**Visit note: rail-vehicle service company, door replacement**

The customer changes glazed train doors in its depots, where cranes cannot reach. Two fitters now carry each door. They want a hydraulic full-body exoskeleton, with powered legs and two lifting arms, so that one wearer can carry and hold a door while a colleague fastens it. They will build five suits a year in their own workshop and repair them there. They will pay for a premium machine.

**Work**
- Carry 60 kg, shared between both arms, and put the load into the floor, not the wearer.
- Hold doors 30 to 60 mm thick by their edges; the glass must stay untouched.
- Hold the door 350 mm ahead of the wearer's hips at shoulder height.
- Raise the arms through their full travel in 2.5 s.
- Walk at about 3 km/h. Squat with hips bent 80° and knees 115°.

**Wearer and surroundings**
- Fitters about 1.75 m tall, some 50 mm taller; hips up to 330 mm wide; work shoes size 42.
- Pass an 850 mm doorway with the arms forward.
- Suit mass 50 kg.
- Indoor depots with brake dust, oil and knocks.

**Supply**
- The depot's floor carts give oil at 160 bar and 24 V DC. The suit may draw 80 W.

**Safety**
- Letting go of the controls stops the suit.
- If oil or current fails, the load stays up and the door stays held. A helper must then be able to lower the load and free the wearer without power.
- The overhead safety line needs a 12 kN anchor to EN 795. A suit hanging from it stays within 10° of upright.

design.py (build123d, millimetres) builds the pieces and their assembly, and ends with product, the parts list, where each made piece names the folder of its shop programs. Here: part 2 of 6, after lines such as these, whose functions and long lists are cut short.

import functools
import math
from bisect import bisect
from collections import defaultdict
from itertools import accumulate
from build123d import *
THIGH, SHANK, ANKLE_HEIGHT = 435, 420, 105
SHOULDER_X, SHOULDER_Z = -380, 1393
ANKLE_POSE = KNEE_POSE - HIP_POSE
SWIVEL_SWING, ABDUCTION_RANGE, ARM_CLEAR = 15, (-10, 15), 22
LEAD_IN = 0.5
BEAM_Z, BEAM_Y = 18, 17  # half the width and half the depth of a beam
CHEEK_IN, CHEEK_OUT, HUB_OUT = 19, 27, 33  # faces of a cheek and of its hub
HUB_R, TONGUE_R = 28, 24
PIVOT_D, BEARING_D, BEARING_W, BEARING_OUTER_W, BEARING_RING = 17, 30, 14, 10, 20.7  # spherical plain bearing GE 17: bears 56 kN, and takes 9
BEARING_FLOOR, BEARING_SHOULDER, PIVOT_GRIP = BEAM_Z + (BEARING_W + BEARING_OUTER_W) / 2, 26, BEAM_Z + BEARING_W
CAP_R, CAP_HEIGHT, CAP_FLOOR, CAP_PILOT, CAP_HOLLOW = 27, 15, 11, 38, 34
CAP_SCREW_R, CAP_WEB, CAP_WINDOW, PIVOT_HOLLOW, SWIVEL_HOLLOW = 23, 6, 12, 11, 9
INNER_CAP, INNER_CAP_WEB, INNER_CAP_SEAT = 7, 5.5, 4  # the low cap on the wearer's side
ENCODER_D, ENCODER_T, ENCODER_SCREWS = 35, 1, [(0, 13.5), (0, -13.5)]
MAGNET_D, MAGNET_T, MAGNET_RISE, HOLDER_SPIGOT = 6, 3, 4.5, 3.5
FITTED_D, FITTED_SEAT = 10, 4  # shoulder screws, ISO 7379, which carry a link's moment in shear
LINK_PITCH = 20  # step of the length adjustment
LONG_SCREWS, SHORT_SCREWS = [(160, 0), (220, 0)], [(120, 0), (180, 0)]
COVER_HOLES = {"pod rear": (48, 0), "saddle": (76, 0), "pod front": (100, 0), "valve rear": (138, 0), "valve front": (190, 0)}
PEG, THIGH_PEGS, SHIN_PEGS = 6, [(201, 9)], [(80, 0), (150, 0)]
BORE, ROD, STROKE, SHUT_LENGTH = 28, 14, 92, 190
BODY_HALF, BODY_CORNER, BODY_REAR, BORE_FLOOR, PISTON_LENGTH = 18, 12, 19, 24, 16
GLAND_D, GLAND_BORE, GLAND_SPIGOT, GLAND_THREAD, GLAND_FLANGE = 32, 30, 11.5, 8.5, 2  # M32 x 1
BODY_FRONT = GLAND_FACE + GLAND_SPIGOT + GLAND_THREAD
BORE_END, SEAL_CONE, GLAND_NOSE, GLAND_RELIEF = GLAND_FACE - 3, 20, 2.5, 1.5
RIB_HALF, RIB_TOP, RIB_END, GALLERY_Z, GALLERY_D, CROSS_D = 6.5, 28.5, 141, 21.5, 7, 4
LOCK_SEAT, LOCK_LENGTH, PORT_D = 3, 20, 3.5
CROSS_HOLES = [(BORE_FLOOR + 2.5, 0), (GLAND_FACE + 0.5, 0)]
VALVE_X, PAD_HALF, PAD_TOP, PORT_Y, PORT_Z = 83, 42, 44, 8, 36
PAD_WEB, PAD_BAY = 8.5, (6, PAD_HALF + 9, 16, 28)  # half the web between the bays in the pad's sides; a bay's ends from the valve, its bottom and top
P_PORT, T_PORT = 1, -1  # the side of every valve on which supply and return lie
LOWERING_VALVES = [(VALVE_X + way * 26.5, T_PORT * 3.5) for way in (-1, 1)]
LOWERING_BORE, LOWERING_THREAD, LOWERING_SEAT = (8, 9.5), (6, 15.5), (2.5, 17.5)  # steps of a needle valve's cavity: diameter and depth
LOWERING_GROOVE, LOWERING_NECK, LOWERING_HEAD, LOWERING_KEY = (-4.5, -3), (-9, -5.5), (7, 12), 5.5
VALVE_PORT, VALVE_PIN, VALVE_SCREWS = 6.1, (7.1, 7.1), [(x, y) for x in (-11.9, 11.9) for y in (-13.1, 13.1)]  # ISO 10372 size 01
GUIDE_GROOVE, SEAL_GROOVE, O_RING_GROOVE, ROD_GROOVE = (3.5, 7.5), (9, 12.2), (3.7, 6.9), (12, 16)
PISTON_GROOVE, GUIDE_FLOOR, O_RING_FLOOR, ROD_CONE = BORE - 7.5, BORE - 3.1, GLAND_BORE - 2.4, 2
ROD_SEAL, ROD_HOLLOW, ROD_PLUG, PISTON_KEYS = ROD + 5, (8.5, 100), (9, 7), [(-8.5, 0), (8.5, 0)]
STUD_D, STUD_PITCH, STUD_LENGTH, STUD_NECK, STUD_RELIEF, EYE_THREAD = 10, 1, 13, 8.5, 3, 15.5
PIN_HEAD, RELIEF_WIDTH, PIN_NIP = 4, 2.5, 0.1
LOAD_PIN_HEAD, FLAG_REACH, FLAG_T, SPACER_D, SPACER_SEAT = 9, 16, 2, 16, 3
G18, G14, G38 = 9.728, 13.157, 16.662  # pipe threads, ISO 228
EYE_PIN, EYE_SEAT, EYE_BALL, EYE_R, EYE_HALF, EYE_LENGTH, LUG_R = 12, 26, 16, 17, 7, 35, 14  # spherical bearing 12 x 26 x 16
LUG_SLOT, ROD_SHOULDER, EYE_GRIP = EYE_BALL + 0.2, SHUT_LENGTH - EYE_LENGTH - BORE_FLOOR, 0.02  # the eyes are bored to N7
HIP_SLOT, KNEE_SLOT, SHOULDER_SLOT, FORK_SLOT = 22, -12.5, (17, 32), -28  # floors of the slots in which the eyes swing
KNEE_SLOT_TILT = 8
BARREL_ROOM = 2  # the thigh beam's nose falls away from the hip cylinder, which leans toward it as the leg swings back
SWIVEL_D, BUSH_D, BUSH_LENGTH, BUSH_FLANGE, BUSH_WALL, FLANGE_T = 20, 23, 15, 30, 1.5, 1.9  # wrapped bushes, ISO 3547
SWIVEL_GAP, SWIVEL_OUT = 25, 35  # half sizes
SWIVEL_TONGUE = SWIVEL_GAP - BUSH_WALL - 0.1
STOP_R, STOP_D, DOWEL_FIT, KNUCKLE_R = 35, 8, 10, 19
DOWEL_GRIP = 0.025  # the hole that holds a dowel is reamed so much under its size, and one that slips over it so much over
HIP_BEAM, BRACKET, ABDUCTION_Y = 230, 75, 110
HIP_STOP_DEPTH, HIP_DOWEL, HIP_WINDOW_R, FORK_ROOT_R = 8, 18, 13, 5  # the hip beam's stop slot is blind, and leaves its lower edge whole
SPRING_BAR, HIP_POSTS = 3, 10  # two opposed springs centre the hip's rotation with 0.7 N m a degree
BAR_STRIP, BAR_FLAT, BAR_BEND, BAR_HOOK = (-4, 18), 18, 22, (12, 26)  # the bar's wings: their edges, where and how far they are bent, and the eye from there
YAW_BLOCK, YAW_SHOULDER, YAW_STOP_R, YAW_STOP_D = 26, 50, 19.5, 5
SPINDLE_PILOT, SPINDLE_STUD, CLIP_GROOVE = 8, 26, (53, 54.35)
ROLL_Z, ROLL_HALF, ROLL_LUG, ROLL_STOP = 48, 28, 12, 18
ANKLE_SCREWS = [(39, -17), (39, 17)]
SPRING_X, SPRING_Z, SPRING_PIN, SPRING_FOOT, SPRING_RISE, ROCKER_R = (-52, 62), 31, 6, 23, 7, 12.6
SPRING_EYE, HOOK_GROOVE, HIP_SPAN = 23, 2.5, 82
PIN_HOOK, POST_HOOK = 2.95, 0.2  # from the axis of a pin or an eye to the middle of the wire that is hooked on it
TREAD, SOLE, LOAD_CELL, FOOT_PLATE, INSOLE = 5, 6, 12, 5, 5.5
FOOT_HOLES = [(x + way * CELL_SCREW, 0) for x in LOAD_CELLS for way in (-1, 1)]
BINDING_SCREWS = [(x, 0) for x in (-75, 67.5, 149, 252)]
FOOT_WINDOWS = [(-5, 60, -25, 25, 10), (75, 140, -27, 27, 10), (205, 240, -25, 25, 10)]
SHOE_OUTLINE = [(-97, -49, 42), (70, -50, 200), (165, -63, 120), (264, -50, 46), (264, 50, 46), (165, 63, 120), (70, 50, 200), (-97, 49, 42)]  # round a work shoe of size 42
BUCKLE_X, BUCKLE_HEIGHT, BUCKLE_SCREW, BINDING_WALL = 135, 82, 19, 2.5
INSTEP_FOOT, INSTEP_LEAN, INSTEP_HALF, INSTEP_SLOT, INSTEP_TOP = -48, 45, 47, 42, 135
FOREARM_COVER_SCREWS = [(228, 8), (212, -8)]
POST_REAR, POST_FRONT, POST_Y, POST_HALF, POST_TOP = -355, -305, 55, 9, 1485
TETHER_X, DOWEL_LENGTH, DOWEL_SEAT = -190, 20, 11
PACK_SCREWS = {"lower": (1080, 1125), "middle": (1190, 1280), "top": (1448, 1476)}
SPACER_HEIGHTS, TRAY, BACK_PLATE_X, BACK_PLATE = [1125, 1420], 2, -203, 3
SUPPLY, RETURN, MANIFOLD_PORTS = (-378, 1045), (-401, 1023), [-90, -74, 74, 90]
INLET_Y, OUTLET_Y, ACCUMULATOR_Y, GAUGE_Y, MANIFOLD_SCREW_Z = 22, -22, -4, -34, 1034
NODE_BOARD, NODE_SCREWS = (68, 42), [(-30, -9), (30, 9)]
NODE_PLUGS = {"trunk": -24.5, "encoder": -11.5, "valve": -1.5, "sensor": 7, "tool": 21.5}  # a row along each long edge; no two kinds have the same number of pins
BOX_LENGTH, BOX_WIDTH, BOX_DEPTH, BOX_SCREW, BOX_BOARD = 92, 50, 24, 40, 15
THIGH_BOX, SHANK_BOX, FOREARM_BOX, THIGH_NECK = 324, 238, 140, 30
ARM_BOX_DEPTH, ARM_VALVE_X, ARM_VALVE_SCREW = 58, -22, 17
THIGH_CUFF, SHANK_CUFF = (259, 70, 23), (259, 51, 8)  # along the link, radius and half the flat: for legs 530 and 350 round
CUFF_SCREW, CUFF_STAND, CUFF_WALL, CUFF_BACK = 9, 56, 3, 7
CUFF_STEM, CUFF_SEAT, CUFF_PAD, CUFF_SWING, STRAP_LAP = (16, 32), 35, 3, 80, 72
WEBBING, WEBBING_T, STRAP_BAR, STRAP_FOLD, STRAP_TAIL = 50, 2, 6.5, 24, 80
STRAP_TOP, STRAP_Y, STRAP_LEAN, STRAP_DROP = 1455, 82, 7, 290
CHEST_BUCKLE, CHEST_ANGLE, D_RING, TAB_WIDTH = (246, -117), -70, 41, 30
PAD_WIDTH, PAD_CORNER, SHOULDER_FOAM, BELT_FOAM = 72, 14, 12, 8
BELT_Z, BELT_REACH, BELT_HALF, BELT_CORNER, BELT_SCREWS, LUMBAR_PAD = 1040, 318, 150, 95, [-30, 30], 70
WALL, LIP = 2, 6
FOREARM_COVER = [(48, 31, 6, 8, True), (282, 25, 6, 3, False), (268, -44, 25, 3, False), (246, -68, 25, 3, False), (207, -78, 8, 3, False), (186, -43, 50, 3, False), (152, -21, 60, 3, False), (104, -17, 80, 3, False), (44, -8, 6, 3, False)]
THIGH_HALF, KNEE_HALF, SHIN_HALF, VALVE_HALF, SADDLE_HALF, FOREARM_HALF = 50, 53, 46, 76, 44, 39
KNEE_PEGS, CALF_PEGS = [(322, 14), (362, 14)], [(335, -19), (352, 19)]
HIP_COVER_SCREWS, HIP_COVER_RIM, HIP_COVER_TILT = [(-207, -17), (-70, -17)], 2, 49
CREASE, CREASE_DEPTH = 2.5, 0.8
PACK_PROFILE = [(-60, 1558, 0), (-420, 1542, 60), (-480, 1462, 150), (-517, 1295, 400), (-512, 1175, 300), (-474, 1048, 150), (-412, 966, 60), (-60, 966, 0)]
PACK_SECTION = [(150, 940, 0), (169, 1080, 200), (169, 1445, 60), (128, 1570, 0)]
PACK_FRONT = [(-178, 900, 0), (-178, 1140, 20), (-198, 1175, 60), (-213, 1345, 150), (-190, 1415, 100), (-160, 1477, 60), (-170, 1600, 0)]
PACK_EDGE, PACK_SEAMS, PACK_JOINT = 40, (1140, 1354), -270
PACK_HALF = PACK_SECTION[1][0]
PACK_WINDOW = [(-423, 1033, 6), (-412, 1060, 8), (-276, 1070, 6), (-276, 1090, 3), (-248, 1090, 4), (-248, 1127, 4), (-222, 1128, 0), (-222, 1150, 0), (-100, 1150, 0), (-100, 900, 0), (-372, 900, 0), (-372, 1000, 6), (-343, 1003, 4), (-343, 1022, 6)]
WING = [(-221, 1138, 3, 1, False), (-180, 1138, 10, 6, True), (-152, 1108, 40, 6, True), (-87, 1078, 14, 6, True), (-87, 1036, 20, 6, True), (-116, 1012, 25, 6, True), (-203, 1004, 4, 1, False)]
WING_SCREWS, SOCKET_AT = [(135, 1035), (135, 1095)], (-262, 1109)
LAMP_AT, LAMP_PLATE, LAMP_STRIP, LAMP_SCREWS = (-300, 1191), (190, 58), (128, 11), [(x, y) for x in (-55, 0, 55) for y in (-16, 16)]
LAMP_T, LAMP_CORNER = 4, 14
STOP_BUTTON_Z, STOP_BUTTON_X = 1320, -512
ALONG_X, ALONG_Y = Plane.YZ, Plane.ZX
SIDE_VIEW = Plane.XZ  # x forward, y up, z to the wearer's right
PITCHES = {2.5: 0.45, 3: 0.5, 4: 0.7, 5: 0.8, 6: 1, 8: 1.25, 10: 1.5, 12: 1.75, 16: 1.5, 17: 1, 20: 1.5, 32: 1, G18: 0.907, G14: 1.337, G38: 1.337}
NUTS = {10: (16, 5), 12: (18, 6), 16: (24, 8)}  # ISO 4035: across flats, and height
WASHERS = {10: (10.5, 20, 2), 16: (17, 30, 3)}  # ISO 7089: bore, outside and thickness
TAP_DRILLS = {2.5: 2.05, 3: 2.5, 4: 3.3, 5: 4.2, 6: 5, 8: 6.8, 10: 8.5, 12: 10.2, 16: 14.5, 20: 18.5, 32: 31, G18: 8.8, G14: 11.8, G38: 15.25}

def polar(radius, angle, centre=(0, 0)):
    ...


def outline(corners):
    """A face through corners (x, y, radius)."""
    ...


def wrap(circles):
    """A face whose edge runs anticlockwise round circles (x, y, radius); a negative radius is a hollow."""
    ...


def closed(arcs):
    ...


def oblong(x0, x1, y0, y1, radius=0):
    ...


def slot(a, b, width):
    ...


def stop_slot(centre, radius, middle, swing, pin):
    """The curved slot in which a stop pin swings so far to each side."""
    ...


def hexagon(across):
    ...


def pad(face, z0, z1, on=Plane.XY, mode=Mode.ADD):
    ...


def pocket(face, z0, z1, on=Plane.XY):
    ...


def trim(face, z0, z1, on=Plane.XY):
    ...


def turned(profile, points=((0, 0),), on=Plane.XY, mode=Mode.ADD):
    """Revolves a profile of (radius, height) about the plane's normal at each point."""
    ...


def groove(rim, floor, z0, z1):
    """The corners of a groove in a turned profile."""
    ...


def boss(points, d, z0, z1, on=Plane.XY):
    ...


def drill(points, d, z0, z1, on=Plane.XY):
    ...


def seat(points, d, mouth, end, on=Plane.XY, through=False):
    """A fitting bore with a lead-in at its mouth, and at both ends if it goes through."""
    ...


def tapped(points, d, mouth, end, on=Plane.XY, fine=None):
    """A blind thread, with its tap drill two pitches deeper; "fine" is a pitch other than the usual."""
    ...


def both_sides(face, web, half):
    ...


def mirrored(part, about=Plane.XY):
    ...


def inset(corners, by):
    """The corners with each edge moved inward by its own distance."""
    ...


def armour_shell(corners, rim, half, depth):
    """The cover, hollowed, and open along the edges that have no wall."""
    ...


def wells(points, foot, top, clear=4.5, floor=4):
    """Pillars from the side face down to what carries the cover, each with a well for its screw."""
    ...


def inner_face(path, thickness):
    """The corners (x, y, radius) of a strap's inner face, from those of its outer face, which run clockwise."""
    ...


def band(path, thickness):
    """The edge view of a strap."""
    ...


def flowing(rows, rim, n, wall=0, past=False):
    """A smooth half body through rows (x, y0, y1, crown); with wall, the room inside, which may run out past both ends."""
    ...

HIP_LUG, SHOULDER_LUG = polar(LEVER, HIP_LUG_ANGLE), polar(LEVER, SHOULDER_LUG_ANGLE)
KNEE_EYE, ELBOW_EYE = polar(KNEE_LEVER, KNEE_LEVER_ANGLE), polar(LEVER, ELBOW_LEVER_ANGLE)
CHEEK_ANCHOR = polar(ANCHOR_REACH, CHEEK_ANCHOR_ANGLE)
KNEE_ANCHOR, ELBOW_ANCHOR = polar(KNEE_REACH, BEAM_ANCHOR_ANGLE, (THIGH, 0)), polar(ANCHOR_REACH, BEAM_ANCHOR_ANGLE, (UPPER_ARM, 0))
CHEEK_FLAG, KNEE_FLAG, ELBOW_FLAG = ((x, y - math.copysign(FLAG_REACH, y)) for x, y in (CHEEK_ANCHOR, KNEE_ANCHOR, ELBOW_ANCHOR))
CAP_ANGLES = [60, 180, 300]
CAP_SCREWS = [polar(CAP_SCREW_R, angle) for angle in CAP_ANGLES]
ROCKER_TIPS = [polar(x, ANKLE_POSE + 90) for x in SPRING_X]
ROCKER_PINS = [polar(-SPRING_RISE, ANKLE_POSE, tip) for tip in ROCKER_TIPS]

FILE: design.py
def make_forearm_cover():
    with BuildPart() as cover:
        armour_shell(FOREARM_COVER, 0, FOREARM_HALF, 3)
        wells(FOREARM_COVER_SCREWS, BEAM_Z, FOREARM_HALF - 1)
        mirror(about=Plane.XY)
    return cover.part


# ---------------------------------------------------------------- Backpack, in the frame of the whole robot
@functools.cache
def pack_body(wall):
    profile = inset(PACK_PROFILE, [wall] * (len(PACK_PROFILE) - 1) + [-wall])
    across = inset(PACK_SECTION + [(-y, z, r) for y, z, r in PACK_SECTION[::-1]], [wall] * 3 + [0] + [wall] * 3 + [0])
    with BuildPart() as pack:
        pad(outline(profile), wall - PACK_HALF - 1, PACK_HALF + 1 - wall, SIDE_VIEW)
        fillet([edge for face in pack.faces().filter_by(Axis.Y) for edge in face.edges() if edge.center().X < -100], PACK_EDGE - wall)
        trim(outline(across), -600, 0, ALONG_X)
    return pack.part


def pack_tier(bottom, top, screws):
    """One tier of the backpack's shell, open at the front, with four deep wells that reach the posts."""
    points = [(y, z) for y in (-POST_Y, POST_Y) for z in PACK_SCREWS[screws]]
    with BuildPart() as room:
        add(pack_body(WALL))
        drill(points, 15, -600, POST_REAR, ALONG_X)
    add(pack_body(0))
    add(room.part, mode=Mode.SUBTRACT)
    trim(outline(PACK_FRONT + [(-600, 1600, 0), (-600, 900, 0)]), -200, 200, SIDE_VIEW)
    trim(oblong(-600, 0, bottom, top), -200, 200, SIDE_VIEW)
    drill(points, 10, -600, POST_REAR - 4, ALONG_X)
    drill(points, 4.5, -600, POST_REAR, ALONG_X)


def pack_joint(bottom, top):
    """The short upright seam under each lamp."""
    for way in (-1, 1):
        pocket(oblong(PACK_JOINT - CREASE / 2, PACK_JOINT + CREASE / 2, bottom, top), way * (PACK_HALF - CREASE_DEPTH), way * PACK_HALF, SIDE_VIEW)


def make_pack_lower():
    with BuildPart() as tier:
        pack_tier(900, PACK_SEAMS[0] - 1, "lower")
        pocket(outline(PACK_WINDOW), -200, 200, SIDE_VIEW)
        pocket(oblong(-428, -300, -68, 68, 12), 900, 1005)  # way for the tether's lines
        drill([(OUTLET_Y, SUPPLY[1])], 34, -600, -430, ALONG_X)  # the relief valve's knob, which empties the accumulator
        drill([SOCKET_AT], 16, 150, 200, SIDE_VIEW)
        pack_joint(SOCKET_AT[1] + 14, PACK_SEAMS[0])
    return tier.part


def make_pack_middle():
    screws = [(LAMP_AT[0] + x, LAMP_AT[1] + y) for x, y in LAMP_SCREWS]
    with BuildPart() as tier:
        pack_tier(PACK_SEAMS[0] + 1, PACK_SEAMS[1] - 0.5, "middle")
        drill(screws, 3.4, -200, 200, SIDE_VIEW)
        drill([LAMP_AT], 6, -200, 200, SIDE_VIEW)
        pack_joint(PACK_SEAMS[0], LAMP_AT[1] - LAMP_PLATE[1] / 2)
        boss([(0, STOP_BUTTON_Z)], 44, STOP_BUTTON_X - 4, STOP_BUTTON_X + 7, ALONG_X)
        drill([(0, STOP_BUTTON_Z)], 36, STOP_BUTTON_X, STOP_BUTTON_X + 20, ALONG_X)
        drill([(0, STOP_BUTTON_Z)], 22.4, -600, STOP_BUTTON_X, ALONG_X)  # 22 mm panel hole, IEC 60947-5-1
    return tier.part


def make_pack_top():
    with BuildPart() as tier:
        pack_tier(PACK_SEAMS[1] + 0.5, 1600, "top")
        front = outline(PACK_FRONT + [(x - 7, z, r) for x, z, r in PACK_FRONT[::-1]]) & oblong(-300, -100, PACK_SEAMS[1] + 0.5, 1600)
        with BuildPart(mode=Mode.PRIVATE) as bead:  # round the front edge
            add(pack_body(-0.8))
            add(pack_body(WALL / 2), mode=Mode.SUBTRACT)
            trim(front, -200, 200, SIDE_VIEW)
        with BuildPart(mode=Mode.PRIVATE) as crease:  # down each side from the notch, and round the facet behind it
            pad(band([(-274, 1512, 0), (-404, 1492, 12), (-424, 1524, 0)], CREASE), -200, 200, SIDE_VIEW)
            pad(band([(-266, 1512, 0), (-247, 1440, 80), (-243, 1350, 0)], 3), -200, 200, SIDE_VIEW)
            add(pack_body(WALL / 2), mode=Mode.SUBTRACT)
        add(bead.part)
        add(crease.part, mode=Mode.SUBTRACT)
        pocket(oblong(-472, -376, 1300, SHOULDER_Z + SWIVEL_OUT + 3, 6), -200, 200, SIDE_VIEW)  # shoulder plates
        for vent in (slot((-385, 1467), (-274, 1476), 6), slot((-330, 1433), (-260, 1439), 6)):
            pocket(vent, -200, 200, SIDE_VIEW)
        for way in (-1, 1):
            pocket(outline([(-290, 1600, 0), (-280, 1506, 5), (-256, 1506, 5), (-232, 1600, 0)]), way * 112, way * 200, SIDE_VIEW)
            pocket(oblong(-398, -352, way * 82 - 24, way * 82 + 24, 10), 1525, 1600)  # hoses to the arms
        pocket(slot((TETHER_X - 14, 0), (TETHER_X + 40, 0), 36), 1525, 1600)
    return tier.part


@functools.cache
def make_wing_right():
    front = BACK_PLATE_X + BACK_PLATE
    with BuildPart() as flat:
        armour_shell(WING, PACK_HALF - 9, PACK_HALF, 6)
    with BuildPart() as wing:
        add(SIDE_VIEW.location * flat.part)
        pad(oblong(1 - PACK_HALF, -124, 1022, 1108, 1), front, front + 4, ALONG_X)
        drill([(-y, z) for y, z in WING_SCREWS], 4.5, front, front + 4, ALONG_X)
    return wing.part


def make_wing_left():
    return mirrored(make_wing_right(), Plane.XZ)


def make_lamp_plate():
    """Screwed on from inside the backpack, so that only the screws' tips show."""
    (length, width), (strip, across) = LAMP_PLATE, LAMP_STRIP
    with BuildPart() as plate:
        pad(oblong(-length / 2, length / 2, -width / 2, width / 2, LAMP_CORNER), 0, LAMP_T)
        pocket(slot(((across - strip) / 2, 0), ((strip - across) / 2, 0), across + 0.4), 0, LAMP_T)
        drill(LAMP_SCREWS, 3, 0, LAMP_T)
    return plate.part


# ---------------------------------------------------------------- What the wearer touches
INSTEP = Plane((INSTEP_FOOT, 0, 0), (0, 1, 0), (math.cos(math.radians(INSTEP_LEAN)), 0, -math.sin(math.radians(INSTEP_LEAN))))  # x across the foot, y up the strap


def make_binding():
    """Insole, heel cup, an ear on each side for the instep strap, and the two flaps that the buckle draws over the shoe."""
    rows, sole = ((62, -48, 48, 92), (110, -54, 54, 83), (160, -61, 61, 73), (205, -57, 57, 63)), SHOE_OUTLINE
    screws, strap = [(BUCKLE_X, way * BUCKLE_SCREW) for way in (-1, 1)], WEBBING / 4
    with BuildPart() as binding:
        add(flowing(rows, 1, 3))
        boss(screws, 12, 40, BUCKLE_HEIGHT)
        add(flowing(rows, 1, 3, BINDING_WALL, True), mode=Mode.SUBTRACT)
        pocket(outline([(84, 0, 0), (80, 34, 14), (150, 36, 22), (162, 0, 0)]), -70, 70, SIDE_VIEW)
        pocket(outline([(50, 30, 0), (112, 97, 0), (50, 107, 0)]), -70, 70, SIDE_VIEW)
        pocket(oblong(40, 220, -7, 7), 20, 100)
        pad(outline(sole), 0, INSOLE)
        pad((outline(sole) - outline(inset(sole, [BINDING_WALL] * len(sole)))) & oblong(-100, -40, -60, 60), INSOLE, 32)
        for way in (-1, 1):
            inner, outer = way * INSTEP_HALF, way * (INSTEP_HALF + STRAP_BAR)
            pad(oblong(inner, outer, 18.5, INSTEP_SLOT + 8, 1), -strap - 5, strap + 5, INSTEP)
            pocket(oblong(INSTEP_FOOT - 5, INSTEP_FOOT + 12, inner + way * 3, outer + way), 0, 60)  # room for the ankle's spring as the foot rolls
            pocket(oblong(inner - way, outer + way, INSTEP_SLOT - 3, INSTEP_SLOT + 2.5) - oblong(inner - way * 0.1, outer + way * 0.1, INSTEP_SLOT, INSTEP_SLOT + 8, 2.4), -strap - 0.5, strap + 0.5, INSTEP)
        drill(FOOT_HOLES, 11.5, 0, INSOLE)
        drill(BINDING_SCREWS, 8.5, INSOLE - 3, INSOLE)
        drill(BINDING_SCREWS, 4.5, 0, INSOLE)
        for window in FOOT_WINDOWS:
            pocket(oblong(*window), 0, INSOLE - 2)
        drill(screws, 2.3, 40, BUCKLE_HEIGHT)
    return binding.part


def folded(end, way, tail, start=False):
    """The corners by which a strap that runs this way (an angle) turns outward round a bar at its end, and lies back as a tail."""
    over = polar(STRAP_BAR, way + (-90 if start else 90), end)
    corners = [(*end, WEBBING_T), (*over, WEBBING_T), (*polar(-tail, way, over), 0)]
    return corners[::-1] if start else corners


INSTEP_STRAP = [*folded((-INSTEP_HALF, INSTEP_SLOT), -90, 18, True), (-INSTEP_HALF, INSTEP_SLOT + 14, 30), (-30, INSTEP_TOP, 34),
                (30, INSTEP_TOP, 34), (INSTEP_HALF, INSTEP_SLOT + 14, 30), *folded((INSTEP_HALF, INSTEP_SLOT), -90, 40)]


def make_instep_strap():
    """Holds the heel down. One tail is sewn back; the other is drawn tight and laid on hook-and-loop tape."""
    with BuildPart() as strap:
        pad(band(INSTEP_STRAP, WEBBING_T), -WEBBING / 4, WEBBING / 4)
    return strap.part


def half_oval(flat, inner, outer, lift=0):
    """A flat back between two curved wings, open toward -Y; lift thickens it toward the back."""
    arc = lambda r, y, way: [Vector(*polar(r, 90 - way * CUFF_SWING * part, (way * flat, y))) for part in (0, 0.5, 1)]
    return closed([arc(outer, lift, -1)[::-1], arc(outer, lift, 1), arc(inner, 0, 1)[::-1], arc(inner, 0, -1)])


def cuff_screws(x=0):
    return [(x, way * CUFF_SCREW) for way in (-1, 1)]


def cuff(radius, flat):
    """A half shell on a stem that reaches in between two covers, milled in one. It bears the hip's whole push of 1.7 kN."""
    (along, across), middle = CUFF_STEM, -CUFF_STAND - CUFF_BACK - radius
    with BuildPart() as shell:
        pad(Pos(0, middle) * half_oval(flat, radius, radius + CUFF_WALL, CUFF_BACK - CUFF_WALL), -WEBBING / 2, WEBBING / 2, ALONG_X)
        pad(oblong(-across / 2, across / 2, -CUFF_STAND - 2, -BEAM_Z), -along / 2, along / 2, ALONG_X)
        fillet([edge for edge in shell.edges().filter_by(Axis.X) if abs(abs(edge.center().Y) - across / 2) < 0.01 and edge.center().Z < 0.01 - CUFF_STAND], 6.5)
        drill(cuff_screws(), 11, -CUFF_STAND - 10, -BEAM_Z - CUFF_SEAT)
        drill(cuff_screws(), 6.6, -CUFF_STAND, -BEAM_Z)
    return shell.part


def cuff_pad(radius, flat):
    with BuildPart() as lining:
        pad(band(lining_path(radius, flat), CUFF_PAD), -WEBBING / 2, WEBBING / 2, ALONG_X)
    return lining.part


def lining_path(radius, flat):
    run = radius * math.tan(math.radians(CUFF_SWING - 2) / 2)
    half = [(flat + run, radius, radius), (*polar(run + 2, 2 - CUFF_SWING, (flat + run, radius)), 0)]
    return [(-x, y, r) for x, y, r in half[::-1]] + half


def strap_path(radius, flat):
    """The strap laps nearly the whole of each wing."""
    r, lift = radius + CUFF_WALL + WEBBING_T, CUFF_BACK - CUFF_WALL
    run = r * math.tan(math.radians(STRAP_LAP) / 2)
    half = [(*polar(run + 2, 90 + STRAP_LAP, (flat + r, lift + run)), 0), (flat + r, lift + run, r), (flat + r, -r, r)]
    return half + [(-x, y, r) for x, y, r in half[::-1]]


def cuff_strap(radius, flat):
    with BuildPart() as strap:
        pad(band(strap_path(radius, flat), WEBBING_T), -WEBBING / 2, WEBBING / 2, ALONG_X)
    return strap.part


def make_thigh_cuff():
    return cuff(*THIGH_CUFF[1:])


def make_shank_cuff():
    return cuff(*SHANK_CUFF[1:])


def make_thigh_pad():
    return cuff_pad(*THIGH_CUFF[1:])


def make_shank_pad():
    return cuff_pad(*SHANK_CUFF[1:])


def make_thigh_strap():
    return cuff_strap(*THIGH_CUFF[1:])


def make_shank_strap():
    return cuff_strap(*SHANK_CUFF[1:])


# The straps' outer faces, from the back plate's front face: forward, and up from the upper screw.
from_buckle = lambda run: polar(run, CHEST_ANGLE, CHEST_BUCKLE)
SHOULDER_STRAP = [(0, -20, 0), (0, 46, 25), (92, 70, 70), (170, 36, 90), (*from_buckle(-62), 120), *folded(from_buckle(-STRAP_FOLD), CHEST_ANGLE, STRAP_TAIL / 2)]
CHEST_STRAP = [*folded(from_buckle(STRAP_FOLD), CHEST_ANGLE + 180, STRAP_TAIL, True), (*from_buckle(60), 50), (215, -258, 70), (0, -40 - STRAP_DROP, 14), (0, 20 - STRAP_DROP, 0)]
WAIST_BELT = [*folded((BELT_REACH, -STRAP_FOLD), 90, STRAP_TAIL, True), (BELT_REACH, -BELT_HALF, 110), (0, -BELT_HALF, BELT_CORNER), (0, BELT_HALF, BELT_CORNER), (BELT_REACH, BELT_HALF, 110),
              *folded((BELT_REACH, STRAP_FOLD), -90, STRAP_TAIL)]
SHOULDER_PAD = inner_face([(23, 52, 0), *SHOULDER_STRAP[2:5], (*from_buckle(-STRAP_FOLD - 11), 0)], WEBBING_T)
BELT_BEND = (BELT_REACH - 110 + 105 * math.tan(math.radians(45 / 2)), BELT_HALF)  # the pad follows half of the belt's front bend
BELT_PAD = inner_face([(BELT_CORNER, BELT_HALF, 0), (*BELT_BEND, 105), (*polar(60, -45, BELT_BEND), 0)], WEBBING_T)


def padding(path, thickness):
    """Foam that is glued under a strap, and stands out at its sides."""
    with BuildPart() as cushion:
        pad(band(path, thickness), -PAD_WIDTH / 2, PAD_WIDTH / 2)
        ends = [Vector(*end[:2], way * PAD_WIDTH / 2) for end in (path[0], path[-1]) for way in (-1, 1)]
        fillet([edge for edge in cushion.edges() if any(abs((edge.center() - end).length - thickness / 2) < 0.001 for end in ends)], PAD_CORNER)
    return cushion.part


def make_shoulder_pad():
    return padding(SHOULDER_PAD, SHOULDER_FOAM)


def make_belt_pad():
    return padding(BELT_PAD, BELT_FOAM)


def make_shoulder_strap():
    with BuildPart() as strap:
        pad(band(SHOULDER_STRAP, WEBBING_T), -WEBBING / 2, WEBBING / 2)
        drill([(0, 0)], 6.6, -1, 3, ALONG_X)
    return strap.part


RING_TAB = [(-13, WEBBING_T, 0), (-9, WEBBING_T, WEBBING_T), (-3, WEBBING_T + 3, 2 * WEBBING_T), (3, WEBBING_T + 3, 2 * WEBBING_T), (9, WEBBING_T, WEBBING_T), (13, WEBBING_T, 0)]


def make_ring_tab():
    """Sewn over the bar of a D ring, whose width it fills."""
    with BuildPart() as tab:
        pad(band(RING_TAB, WEBBING_T), -TAB_WIDTH / 2, TAB_WIDTH / 2)
    return tab.part


def make_chest_strap():
    with BuildPart() as strap:
        pad(band(CHEST_STRAP, WEBBING_T), -WEBBING / 4, WEBBING / 4)
        drill([(-STRAP_DROP, 0)], 6.6, -1, 3, ALONG_X)
    return strap.part


def make_waist_belt():
    with BuildPart() as belt:
        pad(band(WAIST_BELT, WEBBING_T), -WEBBING / 2, WEBBING / 2)
        drill([(y, 0) for y in BELT_SCREWS], 6.6, -1, 3, ALONG_X)
    return belt.part


def make_lumbar_pad():
    """Two layers fill the back of the belt, which draws the wearer's hips against them and onto the hip axes."""
    half = BELT_HALF - WEBBING_T
    with BuildPart() as cushion:
        pad(oblong(WEBBING_T, BELT_REACH, -half, half, BELT_CORNER - WEBBING_T) & oblong(0, LUMBAR_PAD, -110, 110), 0, WEBBING / 2)
        pocket(oblong(-10, 9, -45, 45, 4), 0, WEBBING / 2)
    return cushion.part


def make_back_pad():
    with BuildPart() as cushion:
        pad(outline([(-70, 1150, 20), (70, 1150, 20), (125, 1250, 40), (125, 1395, 30), (-125, 1395, 30), (-125, 1250, 40)]), 0, 20)
    return cushion.part


def node_box(nose, width, depth):
    """A box for a node board. Its rim lies on a beam at z = 0, and the board on two studs in its floor."""
    half, screws = BOX_LENGTH / 2, [(way * BOX_SCREW, 0) for way in (-1, 1)]
    shape = [(-half, 0, 0), (half + nose * 0.4, 0, 0), (half + nose, depth, 4), (-half, depth, 4)]
    pad(outline(shape), -width / 2, width / 2, SIDE_VIEW)
    pocket(outline(inset(shape, [-1, 2, 2, 2])), 2 - width / 2, width / 2 - 2, SIDE_VIEW)
    boss(screws, 11, 0, depth - 1)
    drill(screws, 8.2, 4, depth)
    drill(screws, 4.5, 0, 4)
    boss(NODE_SCREWS, 7, BOX_BOARD, depth - 1)
    drill(NODE_SCREWS, 2.3, BOX_BOARD, BOX_DEPTH)
    pocket(oblong(-33, 33, -4, BOX_BOARD, 1.5), -width, width, SIDE_VIEW)  # the plugs go in from both sides
    for x in NODE_PLUGS.values():  # a cable tie through each slot takes the pull off a plug; the ties are left out
        pocket(oblong(x - 1.5, x + 1.5, BOX_BOARD + 3, BOX_BOARD + 4.5), -width, width, SIDE_VIEW)


def make_node_box():
    with BuildPart() as box:
        node_box(0, BOX_WIDTH, BOX_DEPTH)
    return box.part


def make_forearm_box():
    valve = [(ARM_VALVE_X + way * ARM_VALVE_SCREW / 2, way * ARM_VALVE_SCREW) for way in (-1, 1)]
    with BuildPart() as box:
        node_box(16, BOX_WIDTH + 6, ARM_BOX_DEPTH)
        boss(valve, 9, ARM_BOX_DEPTH - 10, ARM_BOX_DEPTH - 1)
        drill(valve, 2.3, ARM_BOX_DEPTH - 10, ARM_BOX_DEPTH)
    return box.part


# ================================================================ Cylinder, one size for all eight powered joints
def cylinder_body(eye_plane, root):
    """Barrel, rear eye and valve pad in one block. X runs from the eye to the rod, and the valve sits on +Z."""
    pad_ends, ports = (VALVE_X - PAD_HALF, VALVE_X + PAD_HALF), [(way * PORT_Y, PORT_Z) for way in (-1, 1)]
    rib = [(BODY_REAR, RIB_HALF, 0), (pad_ends[0], RIB_HALF, 4.5), (pad_ends[0], BODY_HALF, 0), (pad_ends[1], BODY_HALF, 0), (pad_ends[1], RIB_HALF, 4.5), (RIB_END, RIB_HALF, 0)]
    crest, run_out, slope = TAP_DRILLS[GLAND_D] / 2, BODY_FRONT - GLAND_THREAD - GLAND_RELIEF, math.tan(math.radians(SEAL_CONE))
    with BuildPart() as body:
        pad(outline([(-BODY_HALF, -BODY_HALF, BODY_CORNER), (BODY_HALF, -BODY_HALF, BODY_CORNER), (BODY_HALF, BODY_HALF, 0), (-BODY_HALF, BODY_HALF, 0)]), BODY_REAR, BODY_FRONT, ALONG_X)
        pad(outline(rib + [(x, -y, r) for x, y, r in rib[::-1]]), BODY_HALF, RIB_TOP)
        pad(oblong(*pad_ends, -BODY_HALF, BODY_HALF), BODY_HALF, PAD_TOP)
        pad(wrap([(0, 0, EYE_R), (BODY_REAR, -root, 0), (BODY_REAR, root, 0)]), -EYE_HALF, EYE_HALF, eye_plane)
        seat([(0, 0)], EYE_SEAT - EYE_GRIP, EYE_HALF, -EYE_HALF, eye_plane, through=True)
        near, far, bottom, top = PAD_BAY
        for end in (-1, 1):
            for way in (-1, 1):
                pocket(oblong(VALVE_X + end * near, VALVE_X + end * far, bottom, top, 4.5), way * PAD_WEB, way * BODY_HALF, SIDE_VIEW)
        drill([(0, 0)], BORE - 0.4, BORE_FLOOR, BODY_FRONT, ALONG_X)
        # Thread, gland seat and bore step down by cones, so that no seal touches a crest or the front cross hole on its way in.
        turned([(0, BORE_FLOOR + 1), (BORE / 2, BORE_FLOOR + 1), (BORE / 2, BORE_END), (GLAND_BORE / 2, BORE_END + (GLAND_BORE - BORE) / 2 / slope),
                (GLAND_BORE / 2, run_out - (crest - GLAND_BORE / 2) / slope), (crest, run_out), (crest, BODY_FRONT), (0, BODY_FRONT)], on=ALONG_X, mode=Mode.SUBTRACT)
        drill([(0, 0)], GLAND_D, BODY_FRONT - GLAND_THREAD, BODY_FRONT, ALONG_X)
        # Ports A and B reach the two chambers by a lock valve, a gallery and a cross hole each. The supply pilots both locks from between them.
        r, (rear, front) = GALLERY_D / 2, (VALVE_X - LOCK_SEAT, VALVE_X + LOCK_SEAT)
        turned([(0, BODY_REAR), (r, BODY_REAR), (r, rear), (r - 1, rear + 0.4), (r - 1, front - 0.4), (r, front), (r, RIB_END), (0, RIB_END)], [(0, GALLERY_Z)], ALONG_X, Mode.SUBTRACT)
        drill([(GALLERY_Z, VALVE_X)], CROSS_D, 0, P_PORT * BODY_HALF, ALONG_Y)
        drill(CROSS_HOLES, CROSS_D, BORE / 2 - 1, RIB_TOP)
        drill([(VALVE_X - VALVE_PORT, 0), (VALVE_X + VALVE_PORT, 0), (VALVE_X, P_PORT * VALVE_PORT)], PORT_D, GALLERY_Z, PAD_TOP)
        # Supply and return run right through the pad, so that hoses may come from either end.
        drill(ports, 4, *pad_ends, ALONG_X)
        for mouth, way in zip(pad_ends, (1, -1)):
            tapped(ports, G18, mouth, mouth + 8 * way, ALONG_X)
        drill([(VALVE_X, T_PORT * VALVE_PORT)], PORT_D, PORT_Z - 1, PAD_TOP)
        # A lowering screw's seat taps each gallery behind its lock valve, and the bore round its neck breaks into the return.
        seat(LOWERING_VALVES, LOWERING_BORE[0], PAD_TOP, PAD_TOP - LOWERING_BORE[1])
        tapped(LOWERING_VALVES, LOWERING_THREAD[0], PAD_TOP, PAD_TOP - LOWERING_THREAD[1])
        drill(LOWERING_VALVES, LOWERING_SEAT[0], GALLERY_Z, PAD_TOP)
        drill([(VALVE_X + VALVE_PIN[0], VALVE_PIN[1])], 2.5, PAD_TOP - 3, PAD_TOP)
        tapped([(VALVE_X + x, y) for x, y in VALVE_SCREWS], 4, PAD_TOP, PAD_TOP - 9)
    return body.part


def make_leg_cylinder():
    return cylinder_body(Plane.XZ, EYE_R)


def make_arm_cylinder():
    """The eye is turned a quarter, so that the valve lies beside the arm."""
    return cylinder_body(Plane.XY, BODY_HALF)


def make_piston_rod():
    """Piston and hollow rod in one. Only the guide ring touches the bore, and a cone leads the rod into its seal. Z runs from the piston's rear face."""
    piston, neck, rod, shoulder, (hollow, deep) = BORE / 2 - 0.15, BORE / 2 - 2, ROD / 2 - 0.02, ROD_SHOULDER, ROD_HOLLOW
    stud, tip = STUD_D / 2, ROD_SHOULDER + STUD_LENGTH
    with BuildPart() as part:
        turned([(0, deep), (hollow / 2, deep), (hollow / 2, 0), (neck, 0), (neck, 2), (piston - 0.5, 2), (piston, 2.5), *groove(piston, GUIDE_FLOOR / 2, *GUIDE_GROOVE), *groove(piston, PISTON_GROOVE / 2, *SEAL_GROOVE),
                (piston, 14), (piston - 0.5, 14.5), (neck - 2, 14.5), (neck - 2, PISTON_LENGTH), (rod, PISTON_LENGTH), (rod, shoulder - ROD_CONE), (rod - LEAD_IN, shoulder),
                (stud + LEAD_IN, shoulder), (stud, shoulder + 1), (stud, tip - 1), (stud - 1, tip), (0, tip)])  # M10 x 1
        # The eye is drawn up with 25 N m, which is 14 kN and twice the pull: 260 MPa on the shoulder, and a swing of 85 MPa each way in the rounded neck.
        revolve(SIDE_VIEW.location * outline([(STUD_NECK / 2, shoulder, 1), (ROD, shoulder, 0), (ROD, shoulder + STUD_RELIEF, 0), (STUD_NECK / 2, shoulder + STUD_RELIEF, 1)]), Axis.Z, mode=Mode.SUBTRACT)
        drill(PISTON_KEYS, 4, 0, 5)  # a pin spanner holds the rod meanwhile
        drill([(0, 0)], ROD_PLUG[0], 0, ROD_PLUG[1])  # the oil presses the plug onto this step
    return part.part


def make_gland():
    """Guides the rod and holds its seal and wiper; oil passes round its nose. Z runs from its inner face."""
    spigot, seat_z, top = GLAND_BORE / 2 - 0.02, GLAND_SPIGOT + GLAND_THREAD, GLAND_SPIGOT + GLAND_THREAD + GLAND_FLANGE
    guide_r, crest, nose, flange = ROD / 2 + 0.02, GLAND_D / 2, 10, BODY_HALF - 0.5
    with BuildPart() as gland:
        turned([(guide_r + LEAD_IN, 0), (nose, 0), (nose, GLAND_NOSE), (spigot - 0.3, GLAND_NOSE), (spigot, GLAND_NOSE + 0.3), *groove(spigot, O_RING_FLOOR / 2, *O_RING_GROOVE), (spigot, GLAND_SPIGOT),
                (crest - 0.7, GLAND_SPIGOT), (crest, GLAND_SPIGOT + 0.7), *groove(crest, crest - 0.8, seat_z - GLAND_RELIEF, seat_z)[:3], (flange, seat_z), (flange, top - LEAD_IN), (flange - LEAD_IN, top),
                (ROD_SEAL / 2, top), (ROD_SEAL / 2, top - 3), (guide_r, top - 3), *groove(guide_r, ROD_SEAL / 2, *ROD_GROOVE[::-1]), (guide_r, LEAD_IN)])
        drill([(12.5, 0), (-12.5, 0)], 3, top - 3, top)  # pin spanner
    return gland.part


def make_lowering_screw():
    """A needle valve, shut, with the pad's face at z = 0. Eased off its seat, it lets a chamber's oil along the flat of its thread into the return."""
    r, crest, nose = LOWERING_BORE[0] / 2 - 0.03, LOWERING_THREAD[0] / 2, 2
    end, apex = LEAD_IN - LOWERING_THREAD[1], -LOWERING_SEAT[1] - LOWERING_SEAT[0] / 2
    with BuildPart() as needle:
        turned([(0, apex + 0.5), (0.5, apex + 0.5), (nose, apex + nose), (nose, end), (crest - 0.7, end), (crest, end + 0.7), *groove(crest, crest - 0.8, *LOWERING_NECK)[:3], (r, LOWERING_NECK[1]),
                *groove(r, LOWERING_BORE[0] / 2 - 0.8, *LOWERING_GROOVE), (r, LOWERING_HEAD[0]), (0, LOWERING_HEAD[0])])
        pad(hexagon(LOWERING_KEY), *LOWERING_HEAD)
        pocket(oblong(crest - 0.7, r, -r, r), apex, LOWERING_NECK[0])
    return needle.part

def make_rod_eye():
    with BuildPart() as eye:
        pad(wrap([(0, 0, EYE_R), (-22, 13.5, -6), (-EYE_LENGTH, 7.5, 0), (-EYE_LENGTH, -7.5, 0), (-22, -13.5, -6)]), -EYE_HALF, EYE_HALF)
        seat([(0, 0)], EYE_SEAT - EYE_GRIP, EYE_HALF, -EYE_HALF, through=True)
        tapped([(0, 0)], STUD_D, -EYE_LENGTH, EYE_THREAD - EYE_LENGTH, ALONG_X, STUD_PITCH)
    return eye.part


def headed_pin(d, grip, head, thread, hollow=0):
    """A hardened pin in shear, with its head at z = 0. The nut nips the fork enough to keep the pin from turning, and then its washer seats on the shoulder."""
    r, t, pitch, neck = d / 2 - 0.015, thread / 2, PITCHES[thread], PIN_NIP - grip
    end, root = neck - WASHERS[thread][2] - NUTS[thread][1] - 2, t - 0.7 * pitch
    with BuildPart() as pin:
        turned([(hollow / 2, PIN_HEAD), (head / 2 - LEAD_IN, PIN_HEAD), (head / 2, PIN_HEAD - LEAD_IN), (head / 2, 0), (r, 0), (r, neck + 0.2), (r - 0.2, neck), *groove(t, root, neck, neck - RELIEF_WIDTH)[1:], (t, end + 1), (t - 1, end), (hollow / 2, end)])
        for way in (-1, 1):
            pocket(Pos(way * (head - 2), 0) * oblong(-head / 2, head / 2, -head, head), 1, PIN_HEAD)
    return pin.part


def make_cheek_pin():
    return headed_pin(EYE_PIN, 2 * CHEEK_OUT, 18, 10)


def make_lug_pin():
    return headed_pin(EYE_PIN, 2 * BEAM_Z, 18, 10)


def make_roll_pin():
    return headed_pin(EYE_PIN, 2 * (ROLL_HALF + 2 + ROLL_LUG), 18, 10)


def make_swivel_pin():
    """At the shoulders, the seat in its head takes the holder of the encoder's magnet."""
    with BuildPart() as pin:
        add(headed_pin(SWIVEL_D, 2 * SWIVEL_OUT, 28, 16, SWIVEL_HOLLOW))
        drill([(0, 0)], PIVOT_HOLLOW, 0, PIN_HEAD)
    return pin.part


def make_eye_spacer():
    """Pressed into its cheek; the chamfer leads the cylinder's eye in."""
    r, length = SPACER_D / 2 + 0.025, CHEEK_IN + SPACER_SEAT - LUG_SLOT / 2
    with BuildPart() as spacer:
        turned([(0, 0), (r - 0.3, 0), (r, 0.8), (r, length - 0.8), (r - 0.3, length), (0, length)])
        seat([(0, 0)], EYE_PIN + 0.1, 0, length, through=True)
    return spacer.part


# ================================================================ Pivots
def make_pivot_pin():
    """Clamps tongue and inner rings; its bore takes the holder of the encoder's magnet."""
    r, face, head = PIVOT_D / 2 - 0.005, PIVOT_GRIP, 12
    with BuildPart() as pin:
        turned([(PIVOT_HOLLOW / 2, -face - 6), (PIVOT_D / 2 - 0.7, -face - 6), (PIVOT_D / 2, -face - 5.3), *groove(PIVOT_D / 2, PIVOT_D / 2 - 0.8, -face, 2 - face)[:3], (r - LEAD_IN, 2 - face), (r, 2.5 - face), (r, face), (head, face), (head, face + PIN_HEAD),
                (PIVOT_HOLLOW / 2, face + PIN_HEAD)])  # M17 x 1
        for way in (-1, 1):
            pocket(Pos(way * (2 * head - 2.5), 0) * oblong(-head, head, -head, head), face + 1, face + PIN_HEAD)
    return pin.part


def make_magnet_holder():
    """Of aluminium, so that no steel shorts the magnet's poles. Its collar lies on a pin's head at z = 0."""
    spigot, collar, cup, rim = PIVOT_HOLLOW / 2 - 0.02, PIVOT_HOLLOW / 2 + 1.5, MAGNET_D / 2 + 0.05, MAGNET_RISE + MAGNET_T - 1
    with BuildPart() as holder:
        turned([(0, -HOLDER_SPIGOT), (spigot - LEAD_IN, -HOLDER_SPIGOT), (spigot, LEAD_IN - HOLDER_SPIGOT), (spigot, 0), (collar, 0), (collar, 2), (cup + 1.5, 2), (cup + 1.5, rim), (cup, rim), (cup, MAGNET_RISE), (0, MAGNET_RISE)])
    return holder.part


def hub_cap(window):
    """Z runs from the cheek's face. The open cap carries an encoder board, the blind one covers a locknut."""
    pilot, web = CAP_PILOT / 2 - 0.1, CAP_WEB
    with BuildPart() as cap:
        turned([(CAP_HOLLOW / 2, -0.9), (pilot - 0.3, -0.9), (pilot, -0.6), (pilot, 0), (CAP_R, 0), (CAP_R, CAP_HEIGHT - LEAD_IN), (CAP_R - LEAD_IN, CAP_HEIGHT), (18, CAP_HEIGHT), (18, CAP_FLOOR), (window / 2, CAP_FLOOR), (window / 2, web), (CAP_HOLLOW / 2, web)])
        drill(CAP_SCREWS, 3.4, 0, CAP_HEIGHT)
        if window:
            drill(ENCODER_SCREWS, 2.5, web, CAP_FLOOR)
            pocket(oblong(0, 17, -5, 5, 2.5), web, CAP_FLOOR)  # the board's socket
            pocket(oblong(10, CAP_R + 3, -2.5, 2.5), web + 1, CAP_HEIGHT)  # and its lead
    return cap.part


def make_encoder_cap():
    return hub_cap(CAP_WINDOW)


def make_hub_cap():
    return hub_cap(0)


def make_inner_cap():
    """Covers the locknut on the wearer's side of hip and knee, with its screw heads sunk."""
    pilot = CAP_PILOT / 2 - 0.1
    with BuildPart() as cap:
        turned([(CAP_HOLLOW / 2, -0.9), (pilot - 0.3, -0.9), (pilot, -0.6), (pilot, 0), (CAP_R, 0), (CAP_R, INNER_CAP - LEAD_IN), (CAP_R - LEAD_IN, INNER_CAP), (0, INNER_CAP), (0, INNER_CAP_WEB), (CAP_HOLLOW / 2, INNER_CAP_WEB)])
        drill(CAP_SCREWS, 3.4, 0, INNER_CAP)
        drill(CAP_SCREWS, 6, INNER_CAP_SEAT, INNER_CAP)
    return cap.part


def make_hip_pad():
    """Self-adhesive, on the inner cap of the hip."""
    with BuildPart() as cushion:
        boss([(0, 0)], 2 * CAP_R, 0, CUFF_PAD)
    return cushion.part


def cheek_hub(turn=0):
    boss([(0, 0)], 2 * CAP_R, CHEEK_OUT, HUB_OUT)
    seat([(0, 0)], BEARING_D - 0.03, CHEEK_IN, BEARING_FLOOR)
    drill([(0, 0)], BEARING_SHOULDER, CHEEK_IN, HUB_OUT)
    drill([(0, 0)], CAP_PILOT, HUB_OUT - 1.5, HUB_OUT)
    drill([polar(CAP_SCREW_R, angle + turn) for angle in CAP_ANGLES], 3, CHEEK_IN, HUB_OUT)


def cheek(circles, screws, eye, threads=(), peg_holes=()):
    """One side of a link's fork: bearing hub, an eye for the cylinder's pin, and a pad that clamps the beam."""
    shape = wrap(circles)
    with BuildPart() as plate:
        pad(shape, CHEEK_IN, CHEEK_OUT)
        pad(slot(*screws, 28), BEAM_Z, CHEEK_IN)
        cheek_hub()
        drill(screws, FITTED_D, BEAM_Z, CHEEK_OUT)
        seat([eye], EYE_PIN, CHEEK_OUT, CHEEK_IN)
        seat([eye], SPACER_D, CHEEK_IN, CHEEK_IN + SPACER_SEAT)
        for holes, d in ((threads, 4), (peg_holes, PEG)):
            if holes:
                drill(holes, d, BEAM_Z, CHEEK_OUT)
    return plate.part


@functools.cache
def make_long_cheek_right():
    """Thigh and upper arm share it."""
    return cheek([(0, 0, HUB_R), (75, -77, -60), (LONG_SCREWS[1][0], 0, BEAM_Y), (*CHEEK_ANCHOR, LUG_R), (190, 47, -30), (75, 77, -60)], LONG_SCREWS, CHEEK_ANCHOR, [*COVER_HOLES.values(), CHEEK_FLAG], THIGH_PEGS)


@functools.cache
def make_shank_cheek_right():
    return cheek([(0, 0, HUB_R), (*KNEE_EYE, LUG_R), (95, -47, -30), (SHORT_SCREWS[1][0], 0, BEAM_Y), (75, 77, -60)], SHORT_SCREWS, KNEE_EYE, peg_holes=SHIN_PEGS)


@functools.cache
def make_forearm_cheek_right():
    return cheek([(0, 0, HUB_R), (*ELBOW_EYE, LUG_R), (70, -77, -60), (SHORT_SCREWS[1][0], 0, BEAM_Y), (75, 77, -60)], SHORT_SCREWS, ELBOW_EYE)


def make_long_cheek_left():
    return mirrored(make_long_cheek_right())


def make_shank_cheek_left():
    return mirrored(make_shank_cheek_right())


def make_forearm_cheek_left():
    return mirrored(make_forearm_cheek_right())


def make_ankle_cheek():
    with BuildPart() as plate:
        pad(wrap([(0, 0, HUB_R), (40, -20, 8), (40, 20, 8)]), CHEEK_IN, CHEEK_OUT)
        cheek_hub(180)
        drill(ANKLE_SCREWS, 6.6, CHEEK_IN, CHEEK_OUT)
    return plate.part


def tongue(at):
    """The end of a beam between the next link's bearings; only the inner rings touch it."""
    seat([at], PIVOT_D, BEAM_Z, -BEAM_Z, through=True)


def length_holes(screws, window=True):
    """Two pairs of threads, by which a link is set one step longer for a taller wearer."""
    if window:
        pocket(oblong(screws[0][0] + 10, screws[1][0] - LINK_PITCH - 10, -11, 11, 6.5), -BEAM_Z, BEAM_Z)
    row = [(x - step * LINK_PITCH, 0) for x, _ in screws for step in (0, 1)]
    drill(row, 8, -BEAM_Z, BEAM_Z)
    for way in (-1, 1):
        drill(row, FITTED_D, way * BEAM_Z, way * (BEAM_Z - FITTED_SEAT))


def hanging_lug(at):
    """Circles of a beam's edge round the lug that anchors the next joint's cylinder."""
    return [(at[0] - 52, -BEAM_Y - 12, -12), (*at, LUG_R), (at[0] + LUG_R + 8.5, -BEAM_Y - 8, -8)]


def fork_lug(at, flag):
    drill([flag], 4, -BEAM_Z, BEAM_Z)
    seat([at], EYE_PIN, BEAM_Z, -BEAM_Z, through=True)
    pocket(oblong(at[0] - 70, at[0] + 30, -80, FORK_SLOT), -LUG_SLOT / 2, LUG_SLOT / 2)


def box_holes(x, face):
    tapped([(0, x + way * BOX_SCREW) for way in (-1, 1)], 4, face, face - math.copysign(7.5, face), ALONG_Y)


# ================================================================ Leg
def swivel_tail(x, depth=2 * SWIVEL_TONGUE):
    """The rounded rear end of a beam, with the upright bore of a swivel and its stop slot, so deep from the top."""
    trim(wrap([(0, x, BEAM_Z), (BEAM_Z, 100, 0), (-BEAM_Z, 100, 0)]), -100, 100, ALONG_Y)
    seat([(0, x)], BUSH_D, SWIVEL_TONGUE, -SWIVEL_TONGUE, ALONG_Y, through=True)
    pocket(stop_slot((0, x), STOP_R, 90, SWIVEL_SWING, STOP_D), SWIVEL_TONGUE - depth, SWIVEL_TONGUE, ALONG_Y)


BAR_WING = Plane(Pos(0, BAR_FLAT, 2 * SPRING_BAR) * Rot(BAR_BEND, 0, 0) * Pos(0, 0, -2 * SPRING_BAR))
BAR_EYE = BAR_WING.from_local_coords((*BAR_HOOK, SPRING_BAR / 2))
HIP_POST = BAR_EYE.X + math.sqrt((HIP_SPAN + POST_HOOK) ** 2 - (BAR_EYE.Y - HIP_POSTS) ** 2 - (SWIVEL_TONGUE + SPRING_EYE - SWIVEL_OUT - BAR_EYE.Z) ** 2)


def make_hip_beam():
    """From the hip's upright swivel forward to the flexion axis, which is its origin."""
    rear, half = -HIP_BEAM - BEAM_Z, SWIVEL_TONGUE
    with BuildPart() as beam:
        pad(wrap([(rear, -half, 0), (-30, -half - 20, -20), (0, 0, TONGUE_R), (*HIP_LUG, LUG_R), (-22, half + 25, -25), (rear, half, 0)]), -BEAM_Z, BEAM_Z)
        swivel_tail(-HIP_BEAM, HIP_STOP_DEPTH)
        tongue((0, 0))
        seat([HIP_LUG], EYE_PIN, BEAM_Z, -BEAM_Z, through=True)
        pocket(oblong(HIP_SLOT, 80, -40, 80), -LUG_SLOT / 2, LUG_SLOT / 2)
        for x0, x1 in ((-185, -153), (-134, -77), (-63, -27)):
            pocket(oblong(x0, x1, -16, 16, HIP_WINDOW_R), -BEAM_Z, BEAM_Z)
        drill(HIP_COVER_SCREWS, 4, -BEAM_Z, BEAM_Z)
        tapped([(way * HIP_POSTS, HIP_POST - HIP_BEAM) for way in (-1, 1)], 8, -half, 12 - half, ALONG_Y)
    return beam.part


def make_thigh_beam():
    """Its neck stands forward, clear of the knee cylinder at a deep squat. The origin is the hip axis."""
    start = LONG_SCREWS[0][0] - LINK_PITCH - 6
    with BuildPart() as beam:
        pad(wrap([(start, -11, 6), *hanging_lug(KNEE_ANCHOR), (285, -7, 10), (365, -22, -20), (397, -16, -14), (THIGH, 0, TONGUE_R), (390, THIGH_NECK - 12, 12), (278, THIGH_NECK - 8, 8), (256, BEAM_Y + 8, -8), (start, 11 - BARREL_ROOM, 6)]), -BEAM_Z, BEAM_Z)
        tongue((THIGH, 0))
        fork_lug(KNEE_ANCHOR, KNEE_FLAG)
        pocket(Pos(THIGH, 0) * Rot(0, 0, KNEE_SLOT_TILT) * oblong(-40, 40, -40, KNEE_SLOT), -LUG_SLOT / 2, LUG_SLOT / 2)  # the rod passes here with the knee straight
        length_holes(LONG_SCREWS)
        both_sides(outline([(278, -10, 5), (312, -5, 5), (312, 18, 5), (278, 18, 5)]), 2, BEAM_Z)
        both_sides(oblong(331, 353, 3, 24, 5), 2, BEAM_Z)
        both_sides(outline([(372, 4, 5), (412, 4, 5), (412, 21, 5), (372, 24, 5)]), 2, BEAM_Z)
        drill(KNEE_PEGS, PEG, -BEAM_Z, BEAM_Z)
        drill(cuff_screws(THIGH_CUFF[0]), 6, -BEAM_Z, BEAM_Z)
        box_holes(THIGH_BOX, THIGH_NECK)
    return beam.part


def make_shank_beam():
    """Ends in the block in which the ankle's spindle turns. The origin is the knee axis."""
    start, end = SHORT_SCREWS[0][0] - LINK_PITCH - 6, SHANK - YAW_SHOULDER - SWIVEL_GAP + SWIVEL_TONGUE
    top = end - 2 * SWIVEL_TONGUE - BUSH_WALL
    with BuildPart() as beam:
        pad(outline([(start - 6, -BEAM_Y, 6), (288, -BEAM_Y, 4.5), (292, -YAW_BLOCK, 3), (end, -YAW_BLOCK, 0), (end, YAW_BLOCK, 0), (293, YAW_BLOCK, 4), (278, BEAM_Y, 8), (start - 6, BEAM_Y, 6)]), -BEAM_Z, BEAM_Z)
        pocket(oblong(top - 25, top, -19.5, 19.5, 4.5), -BEAM_Z, BEAM_Z)  # window for the spindle's washer and clip
        seat([(0, 0)], BUSH_D, end, top + BUSH_WALL, ALONG_X)  # both bushes are pressed in from below, the first against a shoulder
        drill([(0, 0)], SWIVEL_D + 0.5, top - 1, end, ALONG_X)
        pocket(stop_slot((0, 0), YAW_STOP_R, 180, SWIVEL_SWING, YAW_STOP_D), end - 8, end, ALONG_X)
        length_holes(SHORT_SCREWS)
        for window in (oblong(211, 249, -11, 11, 5), oblong(269, 288, -6, 11, 5)):
            pocket(window, -BEAM_Z, BEAM_Z)
        drill(CALF_PEGS, PEG, -BEAM_Z, BEAM_Z)
        drill(cuff_screws(SHANK_CUFF[0]), 6, -BEAM_Z, BEAM_Z)
        box_holes(SHANK_BOX, -BEAM_Y)
    return beam.part


def make_ankle_tongue():
    """Its spindle turns in the shank; its two arms carry the centring springs, and meet the roll block at each end of the flexion. The origin is the ankle axis."""
    rear, front = ROCKER_TIPS
    with BuildPart() as part:
        pad(wrap([(-YAW_SHOULDER, -25, 0), (-22, -35, -8), (*rear, ROCKER_R), (0, 0, TONGUE_R), (*front, ROCKER_R), (-33, 36, -8), (-YAW_SHOULDER, 25, 0)]), -BEAM_Z, BEAM_Z)
        tongue((0, 0))
        drill(ROCKER_PINS, SPRING_PIN, -BEAM_Z, BEAM_Z)
        for x in SPRING_X:
            pocket(Rot(0, 0, ANKLE_POSE + math.copysign(90, x)) * wrap([(25, 0, 10.5), (abs(x) - 15, 0, 8)]), -BEAM_Z, BEAM_Z)
        tapped([(0, 0)], 16, -YAW_SHOULDER, SPINDLE_STUD + 2.5 - YAW_SHOULDER, ALONG_X)
        seat([(0, 0)], SWIVEL_D, -YAW_SHOULDER, SPINDLE_PILOT - YAW_SHOULDER, ALONG_X)
        drill([(-YAW_STOP_R, 0)], YAW_STOP_D - DOWEL_GRIP / 2, -YAW_SHOULDER, 12 - YAW_SHOULDER, ALONG_X)
    return part.part
